We need a toy balance scale for children from three up who play shop. They put play food in one pan and weights in the other, and see which side is heavier and when the two match. Include a graded set of weights and a few foods, each of which balances against some of the weights. The weights need their own places on the scale so that they don't get lost, and a child should be able to carry it with one hand. We expect to sell about 20,000 a year at a middle price.

To fit our shelf box it can be at most 330 mm wide, 200 mm high and 120 mm deep, and the whole set should stay under 500 g. An extra 2 g in the middle of a pan should tilt it by at least 5 degrees. Equal loads of up to 30 g a side, as tall as 50 mm and set in the middle of the pans, should settle within 5 degrees of level. Things mustn't slide or fall over when one side is right down, and the scale mustn't tip over with 150 g anywhere in one pan. It has to pass EN 71 parts 1 to 3, and nothing fixed may come off under the 90 N pull.

We're an ordinary wooden toy maker. We saw, plane, rout, turn, bend, laser-cut, print, spray and drum-finish in house, and we have the usual suppliers for mouldings, castings, sheet metal, wire, textiles and hardware.

# The design

**What a child does to a scale**

The working loads are tiny: food and weights of 2 to 30 g. The abuse is much larger, since a child pulls on anything that can be gripped, and the 90 N test stands for that. So the pivot must be free enough to show 2 g, and every joint around it must hold 90 N.

**Pans on top of one beam**

With hanging pans, a tall load wouldn't make the beam top-heavy. But under the 200 mm limit, with 77 mm above the pivot for scale and handle, 23 mm for the beam's dip, 26 mm for the pan and 15 mm clear of the table, only about 60 mm remains between rim and beam. The child would have to reach in between hangers, and every hook would have to bear the pull.

A parallel linkage keeps the pans level and ignores where the load stands. It needs a second beam and six pivots to make and keep free. One rocking beam with fixed pans needs a single pivot and leaves the pans open from above. The price is that the pans tilt and an off-centre load reads wrong.

The arms are 112 mm and the pans 74 mm across, which makes 298 mm overall.

**Keeping it from being top-heavy**

The moving parts weigh about 91 g. With the pans on top, their common centre lies above the middle of the beam's thickness, so a pin through the beam would leave it top-heavy. The beam therefore hangs from a hub, with the pin 18 mm above its top face. That puts the centre about 16 mm below the pin.

- Sensitivity: 2 g tilts it by atan((2 × 112 − 0.2 × 2 × 91) / (91 × 16)) = 7 degrees, with a friction of 0.2 on the 2 mm pin radius.
- Tall loads: a centre 25 mm above the pan floor is 10 mm above the pin. Two loads of 30 g take 600 g mm from the 1,460 available.
- With only 10 mm of hang, the same loads would take 1,080 g mm from about 730, and the beam would fall over to one side.

**A 12 degree swing**

At 12 degrees a load needs a friction of tan 12 = 0.21 to stay put. At 15 degrees it needs 0.27, which I don't trust painted wood on plastic to give. The mushroom topples first, at about 26 degrees.

A pine block between the uprights has a 12 degree slope on each side, so the beam lands flat. Its 28 mm thickness also sets the gap between the uprights and braces them. A 90 N pull up at a pan's outer rim lands the other side on its stop, and the beam sees 90 × 124 / (24 × 9² / 6) = 34 MPa at the hub's edge. Knot-free pine bears about 80 along the grain.

**A pivot that can't be pulled apart**

A 4 × 40 mm steel pin lies in blind holes in two beech caps. Their shanks are glued through the uprights, wood to wood. A 90 N pull gives 90 / (π × 9.9 × 8.3) = 0.35 MPa in the glue.

The bearing is a nylon sleeve with a 4.3 mm bore, 27 mm long and glued through the 9 mm hub. A bore only as long as the hub would let the beam yaw three times as far. With the sleeve, the 24 mm beam keeps about 0.9 mm to each upright at worst.

**Pointer, scale and handle**

The hub and pointer are one piece of plywood, so there is no short grain across the blade. It is glued to the beam with two 4 mm dowels. The front upright ends 109.5 mm above its foot and leaves the tip and dots in view. The rear upright goes on to 166 mm and carries the engraved dots and a handle slot 19 mm high. With its foot 6 mm above the table, the toy is 172 mm high.

**Board thickness and base**

Base, uprights and pointer are all 9 mm. Boards of 12 mm would add about 70 g and take the set past 500 g. At 6 mm, only 1 mm would remain under the 5 mm pockets.

The base is 185 mm wide and 98 mm deep, in MDF, which routs cleanly and takes paint well. Five pockets stand in a row along the front. Each is 1.2 mm wider than its weight and too small for the next larger one, so the set sorts itself. A 3 mm deep socket houses the uprights and block.

**Weights and food that match**

The five weights are beech, 24 to 15 mm in diameter, and come to about 11.7, 8.1, 5.6, 3.6 and 2.1 g. The beech mushroom (11.5 g) balances pink, the tomato (17.6 g) pink and green, and the apple (25.7 g) pink, yellow and green. Apple and tomato are lime, reckoned as pine, which is as light: in beech the apple would weigh about 37 g, more than all five weights together.

**Pans that glue won't hold**

The pans are injection moulded in PP, coloured in the resin. At 40,000 a year a mould pays, and it asks for 1 degree of draft and no undercuts. PP takes no glue, so each pan has two bosses that enter the beam and are screwed from below.

A 90 N pull on the rim levers the pan over the beam's far edge and puts 90 × 48 / 11 / 2 = about 200 N on each screw. The 6.6 mm screw heads would pass through the 8.2 mm holes, so 12 mm washers span them.

A beech knob is glued under each pan. It is ballast, it covers the sprue stub, and it can be sanded to set the zero.

**How the rest is made**

- Uprights, pointer, base and block are routed. Inside corners keep a cutter's radius, and glue faces stay bare of finish.
- The beam is sawn from planed strip, and all its holes are drilled in one jig so that the arms match.
- Weights, food, caps and knobs are turned from rod and drum-finished, so they are round, with flat feet and broken edges.
- Pin, sleeve, dowels, screws and washers are bought in stock sizes.

**Order of assembly**

1. Finish all the wooden pieces.
2. Glue the uprights to the block with a rod through the pivot holes, glue this stand into the base, and drive four screws from below.
3. Glue the sleeve through the pointer's hub, the beam under the hub with its dowels, and the knobs into the beam. Then screw on the pans.
4. Lower the beam between the uprights. Push the pin through from behind, already glued into the rear cap, and glue that cap in.
5. Glue in the front cap, check the zero, and sand the heavy side's knob if needed.
6. Glue the food together and add the weights.

**Check against the brief**

- Size: met, 298 × 172 × 106 mm of 330 × 200 × 120. The depth runs from the base's front to the back of the pans.
- Mass: met, about 440 g of 500 by estimate.
- 2 g gives 5 degrees: met by calculation, about 7. The friction is to be tested.
- Equal 30 g loads within 5 degrees: to be tested. At a friction of 0.2 the beam can stay atan(0.2 × 2 × 151 / 860) = 4 degrees off, which leaves only 0.13 g for an error in the zero, while friction can hide 0.3 g when it is set. Unless the friction proves lower, the pin must be thinner.
- Loads stay put at full tilt: toppling is met, at 26 degrees against 12; sliding is to be tested. If the friction is under 0.21, the pan floors need a rougher texture.
- 150 g in one pan: met. It takes about 350 × 92 / 52 = 620 g at the outer rim to tip the toy.
- Food balances weights: met at average wood densities. Wood scatters, and 10% is 2.6 g on the apple, enough to tilt the beam past 5 degrees. So each set must be matched by weight and tested.
- 90 N pull: to be tested. The pan is the closest case, with an estimated peak of up to 28 MPa at a boss root against about 30 for PP. The roots must be made stronger before the mould is cut.
- EN 71 parts 1 to 3, paints included: to be tested.
- Places for the weights, and one-hand carrying: met, with five pockets 5 mm deep and a handle slot 19 mm high and over 60 mm wide.
- Middle price: not costed. The mould and bought parts need quotes first.

Three more weak spots stay open. A tall 30 g load 10 mm off centre reads about 9% wrong, enough to put the beam on its stop, so the pan floors need a ring to centre loads by. Tall loads make the beam top-heavy from about 70 g a pan, and I must ask the buyer if children will load it so far. And the pointer reaches the first side dots at full swing, never the outer pair, because more swing would let loads slide. That pair must be left out, since the first already marks full swing.

design.py (build123d, millimetres) builds the pieces and their assembly, and ends with product, the parts list, where each made piece names the folder of its shop programs. Its other words: bodies: what moves as one, the first standing still; joins: how the copies of a body hold; joints: a tree, each at 0 in the pose drawn; holds_by: the pair that keeps a setting, or hand, or load; stops: copies that meet at the end of a range; order: each copy with the way it comes from, and how far; show: about six seconds of the product at work; beside: lies by the product; carries: the load of its use; yearly: how many are made in a year; spec: the ratings, loads, sizes and flows of such a product.

FILE: design.py
"""Wooden toy balance with two pans, five weights and three play foods."""
from math import asin, atan2, cos, radians, sin, tan

from build123d import *


BOARD = 9  # thickness of base, uprights, pointer and beam
EDGE = 1  # radius of the edges that a hand meets
GLUE_GAP, LEAD_IN = 0.1, 0.5  # of dowels and tenons

# Base
BASE_FRONT, BASE_BEND, BASE_BACK = -69, 0, 29
BASE_FRONT_W, BASE_W = 142, 185
BASE_CORNER, BASE_BEND_R = 13, 40
POCKET_Y, POCKET_DEPTH, POCKET_WEB, POCKET_PLAY = -44, 5, 9.3, 1.2  # a weight doesn't enter the next smaller pocket
SOCKET_DEPTH, SOCKET_PLAY, SOCKET_CORNER = 3, 0.4, 1.5  # houses the uprights and the stop block
FOOT_Z = BOARD - SOCKET_DEPTH

# Weights: diameter, height of the body, of the neck, overall, neck diameter, head diameter
WEIGHTS = {
    "Pink": (24, 27, 38, 47, 11, 16.5),
    "Yellow": (22, 21, 33, 42, 9, 14),
    "Green": (20, 16, 28, 37, 8, 13),
    "Purple": (18, 12, 23, 30, 7, 11.5),
    "Red": (15, 10, 20, 25, 6, 10),
}
WEIGHT_EDGE, WEIGHT_BLEND = 0.8, 2
POCKET_D = [size[0] + POCKET_PLAY for size in WEIGHTS.values()]
POCKET_ROW = sum(POCKET_D) + POCKET_WEB * (len(POCKET_D) - 1)
POCKET_X = [-POCKET_ROW / 2 + sum(POCKET_D[:i]) + i * POCKET_WEB + d / 2 for i, d in enumerate(POCKET_D)]

# Uprights, with heights from their feet
UPRIGHT_W, PIVOT_H = 65, 89
GABLE_H, PEAK_R, GABLE_BLEND = 76, 20.5, 8
WAIST_H, WAIST_R, FAN_ANGLE = 91, 6, 25
FAN_CENTRE, FAN_R, FAN_CORNER = 78, 88, 15
SLOT_INNER_R, SLOT_OUTER_R, SLOT_MARGIN, SLOT_CORNER = 58, 77, 17, 4.5
DOT_R, DOT_DEPTH = 46, 0.5
DOT_SIZES = [(-20, 6), (-9, 4.5), (0, 3), (9, 4.5), (20, 6)]  # angle, diameter
DOTS = [(DOT_R * sin(radians(a)), FAN_CENTRE + DOT_R * cos(radians(a)), d) for a, d in DOT_SIZES]

# Beam and pointer
BEAM_L, BEAM_W, ARM = 280, 24, 112  # the ends of the beam lie under the pans
HANG = 18  # the beam's top hangs this far under the pivot, so that its weight returns it to level
TILT = 7.5
HUB_R, TIP_H, TIP_R = 25, 56, 1.5
BLADE_ROOT_W, BLADE_W, BLADE_H, BLADE_BLEND = 14, 10, 49, 3
HUB_DOWEL_D, HUB_DOWEL_L, HUB_DOWEL_X, HUB_HOLE = 4, 20, 14, 12

# Stop block, which also spaces and braces the uprights
SWING = 12
GAP, LAND_X, BLOCK_CORNER = 28, 18, 2  # its thickness, and where the slopes begin that the beam lands on
INNER = GAP / 2  # from the middle to the inner face of each upright
SOCKET_L, SOCKET_W = UPRIGHT_W + SOCKET_PLAY, GAP + 2 * BOARD + SOCKET_PLAY

# Pivot: the pin is shut in between two caps, whose shanks are glued through the uprights
PIN_D, PIN_L = 4, 40  # ISO 2338
BUSH_BORE, BUSH_D, BUSH_L = 4.3, 8, 27  # one nylon sleeve through the hub
CAP_D, CAP_L = 16, 10  # the rear cap matches the front one
SHANK_HOLE, CAP_SHANK = 10, 8.8
PEG_BORE, PEG_HOLE = PIN_D + GLUE_GAP, 6.5  # in the shanks of caps and knobs
PIVOT_Z = FOOT_Z + PIVOT_H

# Countersunk wood screws under the uprights
SCREW_D, SCREW_HEAD, SCREW_CLEAR, SCREW_PILOT, SCREW_SUNK = 3, 6, 3.4, 2.1, 0.3
FOOT_SCREW_L, FOOT_PILOT_DEPTH, FOOT_SCREW_X = 25, 21, (-21, 21)
FOOT_SCREWS = [(x, side * (INNER + BOARD / 2)) for side in (-1, 1) for x in FOOT_SCREW_X]

# Pans, each with two bosses that enter the beam and are screwed from below
PAN_D, PAN_H, PAN_WALL, PAN_DRAFT, PAN_CORNER, PAN_RIM = 74, 26, 2, 1, 3.5, 0.8
PAN_FLOOR = 3
BOSS_X, BOSS_D, BOSS_L, BOSS_ROOT, BOSS_HOLE = 19, 8, 8.7, 1, 8.2
BOSS_PILOT, BOSS_PILOT_DEPTH = 2.8, 9.5
STUB_D = 3.5  # the sprue is clipped level with the bosses, and its stub lies in the knob's hole
PAN_SCREW_D, PAN_SCREW_L, PAN_SCREW_HEAD, PAN_SCREW_HEAD_H = 3.5, 9.5, 6.6, 2.9  # pan-head tapping screw
WASHER_BORE, WASHER_D, WASHER_T = 4.3, 12, 1  # ISO 7093 M4
BOSSES = [side * ARM + x for side in (-1, 1) for x in (-BOSS_X, BOSS_X)]  # along the beam

# Knobs under the pans: ballast below the pivot, sanded to set the zero
KNOB_D, KNOB_L, KNOB_SHANK = 16, 12.5, 6

# Play food
APPLE_H, APPLE_FOOT_R, APPLE_TOP_R, APPLE_FLANK, APPLE_SHOULDER, APPLE_HEEL = 41, 15, 18.5, 42, 14, 3  # a broad foot to stand on in a tilted pan
DIMPLE_D, DIMPLE_ANGLE = 12, 140
STALK_D, STALK_L, STALK_HOLE = 4, 12, 11
TOMATO_D, TOMATO_H = 41, 37
MUSHROOM_D, MUSHROOM_CAP_H, MUSHROOM_RIM = 34, 15, 2.5
STEM_H, STEM_FOOT_D, STEM_TOP_D, STEM_FLANK, STEM_HEEL = 22, 22, 14, 28, 2
TENON_D, TENON_L, TENON_HOLE = 8, 7, 8
APPLE_AT, TOMATO_AT = (26, -132), (77, -117)
PINK_AT, MUSHROOM_AT = (-114, 2), (130, 0)  # on the beam

ON_FLOOR = (Align.CENTER, Align.CENTER, Align.MIN)


def mirrored(side, *peak):
    """The corners of a symmetric outline, from those of its right side."""
    return [*side, *peak, *[(-x, y) for x, y in reversed(side)]]


def corners(sketch, height):
    """The corners of a sketch that lie at one height."""
    return sketch.vertices().filter_by(lambda v: abs(v.Y - height) < 0.01)


def outer(section, height):
    """The outermost corner of a round piece's section at one height."""
    return corners(section, height).sort_by(Axis.X)[-1]


def free_edges(board):
    """The outline of both faces of a standing board, without its foot."""
    faces = board.faces().sort_by(Axis.Z)
    return [e for face in (faces[0], faces[-1]) for e in face.outer_wire().edges() if e.center().Y > 0.01]


def make_base():
    with BuildPart() as base:
        with BuildSketch() as plan:
            side = [(BASE_FRONT_W / 2, BASE_FRONT), (BASE_W / 2, BASE_BEND), (BASE_W / 2, BASE_BACK)]
            Polygon(*mirrored(side), align=None)
            fillet(corners(plan, BASE_BEND), BASE_BEND_R)
            fillet(corners(plan, BASE_FRONT) + corners(plan, BASE_BACK), BASE_CORNER)
        extrude(amount=BOARD)
        fillet(base.edges().filter_by(Plane.XY), EDGE)
        for x, d in zip(POCKET_X, POCKET_D):
            with Locations((x, POCKET_Y, BOARD)):
                Hole(d / 2, POCKET_DEPTH)
        with BuildSketch(Plane.XY.offset(BOARD)):
            RectangleRounded(SOCKET_L, SOCKET_W, SOCKET_CORNER)
        extrude(amount=-SOCKET_DEPTH, mode=Mode.SUBTRACT)
        with Locations(*[Location((x, y, 0), (180, 0, 0)) for x, y in FOOT_SCREWS]):
            CounterSinkHole(SCREW_CLEAR / 2, SCREW_HEAD / 2 + SCREW_SUNK, counter_sink_angle=90)
    return base.part


def upright(outline):
    """An upright lying flat, inner face up, with its holes for cap and screws."""
    with BuildPart() as board:
        extrude(outline, BOARD)
        fillet(free_edges(board), EDGE)
        with Locations((0, PIVOT_H, BOARD)):
            Hole(SHANK_HOLE / 2)
        with Locations(Plane.XZ), Locations(*[(x, BOARD / 2) for x in FOOT_SCREW_X]):
            Hole(SCREW_PILOT / 2, FOOT_PILOT_DEPTH)
    return board.part


def make_front_upright():
    with BuildSketch() as outline:
        slope = Vector(UPRIGHT_W / 2, PIVOT_H - GABLE_H)
        pitch = atan2(slope.Y, slope.X) + asin(PEAK_R / slope.length)  # the gable touches the peak's circle
        apex = PIVOT_H + PEAK_R / cos(pitch)
        Polygon(*mirrored([(UPRIGHT_W / 2, 0), (UPRIGHT_W / 2, GABLE_H)], (0, apex)), align=None)
        fillet(corners(outline, apex), PEAK_R)
        fillet(corners(outline, GABLE_H), GABLE_BLEND)
    return upright(outline.sketch)


def fan(radius, margin=0):
    """The fan of the rear upright, from its waist up to an arc, with its flanks set in by a margin."""
    waist = UPRIGHT_W / 2 - margin
    with BuildSketch() as sector:
        Polygon(*mirrored([(waist, WAIST_H), (waist + FAN_R * tan(radians(FAN_ANGLE)), WAIST_H + FAN_R)]), align=None)
        with Locations((0, FAN_CENTRE)):
            Circle(radius, mode=Mode.INTERSECT)
    return sector.sketch


def make_rear_upright():
    with BuildSketch() as outline:
        add(fan(FAN_R))
        fillet(outline.vertices().group_by(Axis.Y)[-1], FAN_CORNER)
        Rectangle(UPRIGHT_W, WAIST_H, align=(Align.CENTER, Align.MIN))
        fillet(corners(outline, WAIST_H), WAIST_R)
    with BuildPart() as rear:
        add(upright(outline.sketch))
        with BuildSketch() as slot:
            add(fan(SLOT_OUTER_R, SLOT_MARGIN))
            with Locations((0, FAN_CENTRE)):
                Circle(SLOT_INNER_R, mode=Mode.SUBTRACT)
            fillet(slot.vertices(), SLOT_CORNER)
        extrude(amount=BOARD, mode=Mode.SUBTRACT)
        fillet(rear.edges(Select.LAST).filter_by(Plane.XY), EDGE)
        for x, y, d in DOTS:  # the scale, engraved
            with Locations((x, y, BOARD)):
                Hole(d / 2, DOT_DEPTH)
    return rear.part


def make_stop_block():
    ridge = PIVOT_H - (HANG + BOARD) / cos(radians(SWING))  # where the beam's underside crosses the middle at full swing
    slope = [(x, ridge - x * tan(radians(SWING))) for x in (UPRIGHT_W / 2, LAND_X)]
    with BuildPart() as block:
        with BuildSketch() as outline:
            Polygon(*mirrored([(UPRIGHT_W / 2, 0), *slope]), align=None)
            fillet(outline.vertices().group_by(Axis.Y)[1], BLOCK_CORNER)
        extrude(amount=GAP)
    return block.part


def make_pointer():
    with BuildPart() as pointer:
        with BuildSketch() as outline:
            Circle(HUB_R)
            split(bisect_by=Plane.ZX)
            Polygon(*mirrored([(BLADE_ROOT_W / 2, 0), (BLADE_W / 2, BLADE_H)], (0, TIP_H)), align=None)
            fillet(outline.vertices().filter_by_position(Axis.Y, HANG, BLADE_H), BLADE_BLEND)
            fillet(corners(outline, TIP_H), TIP_R)
        extrude(amount=BOARD)
        fillet(free_edges(pointer), EDGE)
        with Locations((0, HANG, BOARD)):
            Hole((BUSH_D + GLUE_GAP) / 2)
        with Locations(Plane.XZ), Locations((-HUB_DOWEL_X, BOARD / 2), (HUB_DOWEL_X, BOARD / 2)):
            Hole((HUB_DOWEL_D + GLUE_GAP) / 2, HUB_HOLE)
    return pointer.part


def make_beam():
    with BuildPart() as beam:
        Box(BEAM_L, BEAM_W, BOARD, align=(Align.CENTER, Align.CENTER, Align.MAX))
        fillet(beam.edges().filter_by(Axis.X), EDGE)  # the ends are broken by sanding
        with GridLocations(2 * HUB_DOWEL_X, 0, 2, 1):
            Hole((HUB_DOWEL_D + GLUE_GAP) / 2)
        with GridLocations(2 * ARM, 0, 2, 1):
            Hole(SHANK_HOLE / 2)
        with Locations(*[(x, 0) for x in BOSSES]):
            CounterSinkHole(BOSS_HOLE / 2, BOSS_HOLE / 2 + BOSS_ROOT, counter_sink_angle=90)
    return beam.part


def make_pan():
    lean, rim = tan(radians(PAN_DRAFT)), PAN_D / 2
    with BuildPart() as pan:
        with BuildSketch(Plane.XZ) as section:
            Polygon((0, 0), (rim - PAN_H * lean, 0), (rim, PAN_H), (rim - PAN_WALL, PAN_H),
                    (rim - PAN_WALL - (PAN_H - PAN_FLOOR) * lean, PAN_FLOOR), (0, PAN_FLOOR), align=None)
            fillet(outer(section, 0), PAN_CORNER)
            fillet(outer(section, PAN_FLOOR), PAN_CORNER - PAN_WALL)
            fillet(corners(section, PAN_H), PAN_RIM)
        revolve(axis=Axis.Z)
        with Locations((0, 0, -BOSS_L)), GridLocations(2 * BOSS_X, 0, 2, 1):
            Cone(BOSS_D / 2 - BOSS_L * lean, BOSS_D / 2, BOSS_L, align=ON_FLOOR)
        fillet(pan.faces().filter_by(Plane.XY).group_by(Axis.Z)[1][0].inner_wires().edges(), BOSS_ROOT)
        with Locations(Location((0, 0, -BOSS_L), (180, 0, 0))), GridLocations(2 * BOSS_X, 0, 2, 1):
            CounterSinkHole(BOSS_PILOT / 2, BOSS_PILOT / 2 + LEAD_IN, BOSS_PILOT_DEPTH, 90)
        with Locations((0, 0, -BOSS_L)):
            Cone(STUB_D / 2 - BOSS_L * lean, STUB_D / 2, BOSS_L, align=ON_FLOOR)
    return pan.part


def peg(d, length, shank):
    """A round head under a drilled shank, which is glued into a board."""
    with BuildPart() as turned:
        with BuildSketch(Plane.XZ) as section:
            Rectangle(d / 2, length, align=(Align.MIN, Align.MAX))
            Rectangle((SHANK_HOLE - GLUE_GAP) / 2, shank, align=Align.MIN)
            fillet(outer(section, -length), EDGE)
            chamfer(outer(section, shank), LEAD_IN)
        revolve(axis=Axis.Z)
        with Locations((0, 0, shank)):
            CounterSinkHole(PEG_BORE / 2, PEG_BORE / 2 + LEAD_IN, PEG_HOLE, 90)
    return turned.part


def make_pivot_cap():
    return peg(CAP_D, CAP_L, CAP_SHANK)


def make_pan_knob():
    return peg(KNOB_D, KNOB_L, KNOB_SHANK)


def weight(d, body_h, neck_h, h, neck_d, head_d):
    with BuildPart() as bottle:
        with BuildSketch(Plane.XZ) as section:
            Polygon((0, 0), (d / 2, 0), (d / 2, body_h), (neck_d / 2, neck_h), (head_d / 2, h), (0, h), align=None)
            fillet(corners(section, body_h) + corners(section, neck_h), WEIGHT_BLEND)
            fillet([outer(section, z) for z in (0, h)], WEIGHT_EDGE)
        revolve(axis=Axis.Z)
    return bottle.part


def make_pink_weight():
    return weight(*WEIGHTS["Pink"])


def make_yellow_weight():
    return weight(*WEIGHTS["Yellow"])


def make_green_weight():
    return weight(*WEIGHTS["Green"])


def make_purple_weight():
    return weight(*WEIGHTS["Purple"])


def make_red_weight():
    return weight(*WEIGHTS["Red"])


def make_apple():
    with BuildPart() as apple:
        with BuildSketch(Plane.XZ) as section:
            with BuildLine():
                Polyline((APPLE_TOP_R, APPLE_H), (0, APPLE_H), (0, 0), (APPLE_FOOT_R, 0))
                RadiusArc((APPLE_FOOT_R, 0), (APPLE_TOP_R, APPLE_H), -APPLE_FLANK)
            make_face()
            fillet(outer(section, APPLE_H), APPLE_SHOULDER)
            fillet(outer(section, 0), APPLE_HEEL)
        revolve(axis=Axis.Z)
        with Locations((0, 0, APPLE_H)):
            CounterSinkHole(STALK_D / 2, DIMPLE_D / 2, STALK_HOLE, DIMPLE_ANGLE)
    return apple.part


def make_apple_stalk():
    with BuildPart() as stalk:
        Cylinder((STALK_D - GLUE_GAP) / 2, STALK_L, align=ON_FLOOR)
        fillet(stalk.edges().sort_by(Axis.Z)[-1], EDGE)
    return stalk.part


def make_tomato():
    with BuildPart() as tomato:
        with Locations((0, 0, TOMATO_H - TOMATO_D / 2)):
            Sphere(TOMATO_D / 2)
        split(bisect_by=Plane.XY)
    return tomato.part


def make_mushroom_cap():
    with BuildPart() as cap:
        with BuildSketch(Plane.XZ) as section:
            with Locations((0, MUSHROOM_CAP_H - MUSHROOM_D / 2)):
                Circle(MUSHROOM_D / 2)
            Rectangle(MUSHROOM_D, MUSHROOM_D, align=Align.MIN, mode=Mode.INTERSECT)
            fillet(outer(section, 0), MUSHROOM_RIM)
        revolve(axis=Axis.Z)
        with Locations(Rotation(180, 0, 0)):
            CounterSinkHole(TENON_D / 2, TENON_D / 2 + LEAD_IN, TENON_HOLE, 90)
    return cap.part


def make_mushroom_stem():
    with BuildPart() as stem:
        with BuildSketch(Plane.XZ) as section:
            with BuildLine():
                Polyline((STEM_TOP_D / 2, STEM_H), (0, STEM_H), (0, 0), (STEM_FOOT_D / 2, 0))
                RadiusArc((STEM_FOOT_D / 2, 0), (STEM_TOP_D / 2, STEM_H), -STEM_FLANK)
            make_face()
            fillet(outer(section, 0), STEM_HEEL)
        revolve(axis=Axis.Z)
        Cylinder((TENON_D - GLUE_GAP) / 2, STEM_H + TENON_L, align=ON_FLOOR)
        chamfer(stem.edges().sort_by(Axis.Z)[-1], LEAD_IN)
    return stem.part


def make_rod(d, length):
    """A bought pin or dowel."""
    with BuildPart() as rod:
        Cylinder(d / 2, length, align=ON_FLOOR)
        chamfer(rod.edges().filter_by(GeomType.CIRCLE), d / 10)
    return rod.part


def make_ring(bore, d, length):
    """A bought sleeve or washer."""
    with BuildPart() as ring:
        Cylinder(d / 2, length, align=ON_FLOOR)
        Hole(bore / 2)
    return ring.part


def make_foot_screw():
    with BuildPart() as screw:
        with BuildSketch(Plane.XZ):
            Polygon((0, 0), (0, -FOOT_SCREW_L), (SCREW_D / 2, 1.2 * SCREW_D - FOOT_SCREW_L), (SCREW_D / 2, -SCREW_D / 2), (SCREW_HEAD / 2, 0), align=None)
        revolve(axis=Axis.Z)
    return screw.part


def make_pan_screw():
    with BuildPart() as screw:
        with BuildSketch(Plane.XZ) as section:
            Polygon((0, 0), (0, -PAN_SCREW_L), (PAN_SCREW_D / 2, 0.8 * PAN_SCREW_D - PAN_SCREW_L), (PAN_SCREW_D / 2, 0), align=None)
            Rectangle(PAN_SCREW_HEAD / 2, PAN_SCREW_HEAD_H, align=Align.MIN)
            fillet(outer(section, PAN_SCREW_HEAD_H), PAN_SCREW_HEAD_H / 2)
        revolve(axis=Axis.Z)
    return screw.part


ON_BEAM = Location((0, 0, PIVOT_Z), (0, TILT, 0)) * Location((0, 0, -HANG))  # the middle of the beam's top face
FACING_FRONT, FACING_BACK = (90, 0, 0), (90, 180, 0)

if __name__ == "__main__":
    pan, knob, cap = make_pan(), make_pan_knob(), make_pivot_cap()
    hub_dowel, washer = make_rod(HUB_DOWEL_D, HUB_DOWEL_L), make_ring(WASHER_BORE, WASHER_D, WASHER_T)
    foot_screw, pan_screw = make_foot_screw(), make_pan_screw()
    pockets = [Location((x, POCKET_Y, BOARD - POCKET_DEPTH)) for x in POCKET_X]
    assembly = Compound(children=[
        Location((0, 0, 0)) * make_base(),  # Base-1
        Location((0, INNER + BOARD, FOOT_Z), FACING_FRONT) * make_rear_upright(),  # Rear upright-1
        Location((0, -INNER - BOARD, FOOT_Z), FACING_BACK) * make_front_upright(),  # Front upright-1
        Location((0, INNER, FOOT_Z), FACING_FRONT) * make_stop_block(),  # Stop block-1
        *[Location((x, y, SCREW_SUNK), (180, 0, 0)) * foot_screw for x, y in FOOT_SCREWS],  # Foot screw
        Location((0, INNER + BOARD - CAP_SHANK + PEG_HOLE, PIVOT_Z), FACING_FRONT) * make_rod(PIN_D, PIN_L),  # Pivot pin-1
        Location((0, -INNER - BOARD, PIVOT_Z), FACING_BACK) * cap,  # Pivot cap-1
        Location((0, INNER + BOARD, PIVOT_Z), FACING_FRONT) * cap,  # Pivot cap-2
        ON_BEAM * make_beam(),  # Beam-1
        ON_BEAM * Location((0, BOARD / 2, 0), FACING_FRONT) * make_pointer(),  # Pointer-1
        ON_BEAM * Location((0, BUSH_L / 2, HANG), FACING_FRONT) * make_ring(BUSH_BORE, BUSH_D, BUSH_L),  # Spacer-1
        *[ON_BEAM * Location((x, 0, HUB_HOLE - HUB_DOWEL_L)) * hub_dowel for x in (-HUB_DOWEL_X, HUB_DOWEL_X)],  # Hub dowel
        *[ON_BEAM * Location((x, 0, 0)) * pan for x in (-ARM, ARM)],  # Pan
        *[ON_BEAM * Location((x, 0, -BOARD)) * knob for x in (-ARM, ARM)],  # Pan knob
        *[ON_BEAM * Location((x, 0, -BOARD - WASHER_T)) * washer for x in BOSSES],  # Pan washer
        *[ON_BEAM * Location((x, 0, -BOARD - WASHER_T), (180, 0, 0)) * pan_screw for x in BOSSES],  # Pan screw
        ON_BEAM * Location((*PINK_AT, PAN_FLOOR)) * make_pink_weight(),  # Pink weight-1
        pockets[1] * make_yellow_weight(),  # Yellow weight-1
        pockets[2] * make_green_weight(),  # Green weight-1
        pockets[3] * make_purple_weight(),  # Purple weight-1
        pockets[4] * make_red_weight(),  # Red weight-1
        ON_BEAM * Location((*MUSHROOM_AT, PAN_FLOOR)) * make_mushroom_stem(),  # Mushroom stem-1
        ON_BEAM * Location((*MUSHROOM_AT, PAN_FLOOR + STEM_H)) * make_mushroom_cap(),  # Mushroom cap-1
        Location((*APPLE_AT, 0)) * make_apple(),  # Apple-1
        Location((*APPLE_AT, APPLE_H - STALK_HOLE)) * make_apple_stalk(),  # Apple stalk-1
        Location((*TOMATO_AT, 0)) * make_tomato(),  # Tomato-1
    ])

UP, DOWN, FRONT, BACK = [0, 0, 1], [0, 0, -1], [0, -1, 0], [0, 1, 0]
PAN_UP = [sin(radians(TILT)), 0, cos(radians(TILT))]
PAN_DOWN = [-v for v in PAN_UP]
LEFT_DOWN, RIGHT_DOWN, LIFT = -SWING - TILT, SWING - TILT, 35
PULL = 90  # newtons, the tension test of EN 71-1
UPRIGHTS = ["Rear upright-1", "Front upright-1"]
STORED = {colour: x for colour, x in zip(WEIGHTS, POCKET_X) if colour != "Pink"}


def copies(name, count=2):
    return [f"{name}-{n + 1}" for n in range(count)]


def lifts(body, on, place, way):
    """The joint of a piece that only stands in a pan or pocket."""
    return {"name": f"lift {body}", "type": "slide", "on": on, "moves": body, "at": list(place.position), "axis": way, "range": [0, LIFT], "loose": True}


PAN_WASHERS, PAN_SCREWS = copies("Pan washer", len(BOSSES)), copies("Pan screw", len(BOSSES))

product = {
    "name": "Wooden toy balance",
    "yearly": 20000,

    "pieces": {
        "Base": {"folder": "base", "material": "MDF", "finish": "#1ba3dc paint"},
        "Rear upright": {"folder": "rear_upright", "material": "plywood", "finish": "plywood"},  # pieces in a wood's own colour are varnished
        "Front upright": {"folder": "front_upright", "material": "plywood", "finish": "plywood"},
        "Stop block": {"folder": "stop_block", "material": "pine", "finish": "pine"},
        "Beam": {"folder": "beam", "material": "pine", "finish": "pine"},
        "Pointer": {"folder": "pointer", "material": "plywood", "finish": "#d40f1e paint"},
        "Pan": {"folder": "pan", "material": "PP", "finish": "#ff6a14 plastic"},
        "Pan knob": {"folder": "pan_knob", "material": "beech", "finish": "#35bd1c paint"},
        "Pivot cap": {"folder": "pivot_cap", "material": "beech", "finish": "#35bd1c paint"},
        "Pink weight": {"folder": "pink_weight", "material": "beech", "finish": "#ee4a7c paint"},
        "Yellow weight": {"folder": "yellow_weight", "material": "beech", "finish": "#eed51c paint"},
        "Green weight": {"folder": "green_weight", "material": "beech", "finish": "#35bd1c paint"},
        "Purple weight": {"folder": "purple_weight", "material": "beech", "finish": "#55228c paint"},
        "Red weight": {"folder": "red_weight", "material": "beech", "finish": "#d40f1e paint"},
        "Apple": {"folder": "apple", "material": "pine", "finish": "#52d014 paint"},
        "Apple stalk": {"folder": "apple_stalk", "material": "beech", "finish": "#14961a paint"},
        "Tomato": {"folder": "tomato", "material": "pine", "finish": "#b00c1e paint"},
        "Mushroom cap": {"folder": "mushroom_cap", "material": "beech", "finish": "#1c1620 paint"},
        "Mushroom stem": {"folder": "mushroom_stem", "material": "beech", "finish": "beech"},
        "Pivot pin": {"bought": f"ISO2338 {PIN_D}x{PIN_L}"},
        "Spacer": {"bought": f"nylon spacer {BUSH_BORE} x {BUSH_D} x {BUSH_L}", "material": "PA6", "finish": "white plastic"},
        "Hub dowel": {"bought": f"beech dowel {HUB_DOWEL_D} x {HUB_DOWEL_L}", "material": "beech", "finish": "beech"},  # fluted
        "Foot screw": {"bought": f"WOOD {SCREW_D}x{FOOT_SCREW_L}"},
        "Pan screw": {"bought": f"TAPPING {PAN_SCREW_D}x{PAN_SCREW_L}"},
        "Pan washer": {"bought": f"ISO 7093 washer {WASHER_BORE} x {WASHER_D} x {WASHER_T}", "material": "mild steel S235", "finish": "zinc steel"},
    },
    "bodies": {
        "frame": ["Base-1"],
        "beam": ["Beam-1", "Pointer-1", "Spacer-1", *copies("Hub dowel"), *copies("Pan"), *copies("Pan knob"), *PAN_WASHERS, *PAN_SCREWS],
        **{f"{colour.lower()} weight": [f"{colour} weight-1"] for colour in WEIGHTS},
        "mushroom": ["Mushroom stem-1", "Mushroom cap-1"],
    },
    "joins": [
        *[[side, other, "glue"] for side in UPRIGHTS for other in ("Base-1", "Stop block-1")],
        ["Stop block-1", "Base-1", "glue"],
        ["Pivot cap-1", "Front upright-1", "glue"],
        ["Pivot cap-2", "Rear upright-1", "glue"],
        ["Pivot pin-1", "Pivot cap-2", "glue"],  # epoxy; the pin's other end only lies in the front cap
        ["Spacer-1", "Pointer-1", "glue"],  # epoxy, on the roughened sleeve
        ["Pointer-1", "Beam-1", "glue"],
        *[[dowel, other, "glue"] for dowel in copies("Hub dowel") for other in ("Pointer-1", "Beam-1")],
        *[[knob, "Beam-1", "glue"] for knob in copies("Pan knob")],
        ["Mushroom stem-1", "Mushroom cap-1", "glue"],
        ["Apple stalk-1", "Apple-1", "glue"],
    ],
    "joints": [
        {"name": "swing", "type": "hinge", "on": "frame", "moves": "beam", "at": [0, 0, PIVOT_Z], "axis": BACK,
         "range": [LEFT_DOWN, RIGHT_DOWN], "holds_by": "load"},
        # any weight or food goes into either pan and may slide there; here each lifts off its place
        lifts("pink weight", "beam", ON_BEAM * Pos(*PINK_AT, PAN_FLOOR), PAN_UP),
        lifts("mushroom", "beam", ON_BEAM * Pos(*MUSHROOM_AT, PAN_FLOOR), PAN_UP),
        *[lifts(f"{colour.lower()} weight", "frame", Pos(x, POCKET_Y, BOARD), UP) for colour, x in STORED.items()],
    ],
    "stops": [
        {"joint": "swing", "at": LEFT_DOWN, "between": ["Beam-1", "Stop block-1"]},
        {"joint": "swing", "at": RIGHT_DOWN, "between": ["Beam-1", "Stop block-1"]},
    ],
    "order": [
        {"put": ["Base-1"]},
        {"group": "stand", "steps": [  # glued up standing, with a rod through both cap holes
            {"put": ["Stop block-1"]},
            {"put": ["Rear upright-1"], "from": BACK, "travel": 20},
            {"put": ["Front upright-1"], "from": FRONT, "travel": 20},
        ]},
        {"put": ["@stand"], "from": UP, "travel": 20},
        {"put": copies("Foot screw", len(FOOT_SCREWS)), "from": DOWN, "travel": 30},
        {"group": "rocker", "steps": [
            {"put": ["Pointer-1"]},
            {"put": ["Spacer-1"], "from": BACK, "travel": 30},
            {"put": copies("Hub dowel"), "from": PAN_DOWN, "travel": 20},  # to the floors of their holes
            {"put": ["Beam-1"], "from": PAN_DOWN, "travel": 20},
            {"put": copies("Pan knob"), "from": PAN_DOWN, "travel": 20},
            {"put": copies("Pan"), "from": PAN_UP, "travel": 20},
            {"put": PAN_WASHERS, "from": PAN_DOWN, "travel": 20},
            {"put": PAN_SCREWS, "from": PAN_DOWN, "travel": 30},
        ]},
        {"put": ["@rocker"], "from": UP, "travel": 130},
        {"group": "axle", "steps": [{"put": ["Pivot cap-2"]}, {"put": ["Pivot pin-1"], "from": FRONT, "travel": 20}]},
        {"put": ["@axle"], "from": BACK, "travel": 60},
        {"put": ["Pivot cap-1"], "from": FRONT, "travel": 20},
        {"put": [f"{colour} weight-1" for colour in STORED], "from": UP, "travel": 20},
        {"put": ["Pink weight-1"], "from": PAN_UP, "travel": 40},
        {"group": "mushroom", "steps": [{"put": ["Mushroom stem-1"]}, {"put": ["Mushroom cap-1"], "from": PAN_UP, "travel": 20}]},
        {"put": ["@mushroom"], "from": PAN_UP, "travel": 40},
        {"put": ["Apple-1", "Tomato-1"], "from": UP, "travel": 20},
        {"put": ["Apple stalk-1"], "from": UP, "travel": 20},
    ],
    "show": [
        {"move": {"lift mushroom": LIFT, "swing": LEFT_DOWN}, "seconds": 1.5},
        {"move": {"lift mushroom": 0}, "seconds": 0.7},
        {"move": {"swing": 0}, "seconds": 1},
        {"move": {"lift pink weight": LIFT, "swing": RIGHT_DOWN}, "seconds": 1.2},
        {"move": {"lift pink weight": 0}, "seconds": 0.7},
        {"move": {"swing": -TILT}, "seconds": 0.8},
        {"move": {"swing": 0}, "seconds": 0.6},
    ],
    "beside": ["Apple-1", "Apple stalk-1", "Tomato-1"],
    "carries": [{"on": ["Pan-2"], "newtons": 1.5}],  # without tipping; it weighs up to about 70 g a pan
    "spec": {"size": [300, None, None], "loads": [
        {"on": "Pivot cap-1", "newtons": PULL, "way": FRONT},
        {"on": "Pan knob-1", "newtons": PULL, "way": PAN_DOWN},
        {"on": "Pan-2", "newtons": PULL, "way": PAN_DOWN},
        {"on": "Pointer-1", "newtons": PULL, "way": BACK, "at": list((ON_BEAM * Pos(0, 0, BLADE_H)).position)},
        {"on": "Pan-1", "newtons": PULL, "way": PAN_UP, "at": list((ON_BEAM * Pos(-ARM, -PAN_D / 2, PAN_H)).position)},
        {"on": "Rear upright-1", "newtons": PULL, "way": BACK, "at": [0, INNER, FOOT_Z + FAN_CENTRE + SLOT_OUTER_R]},
    ]},
}
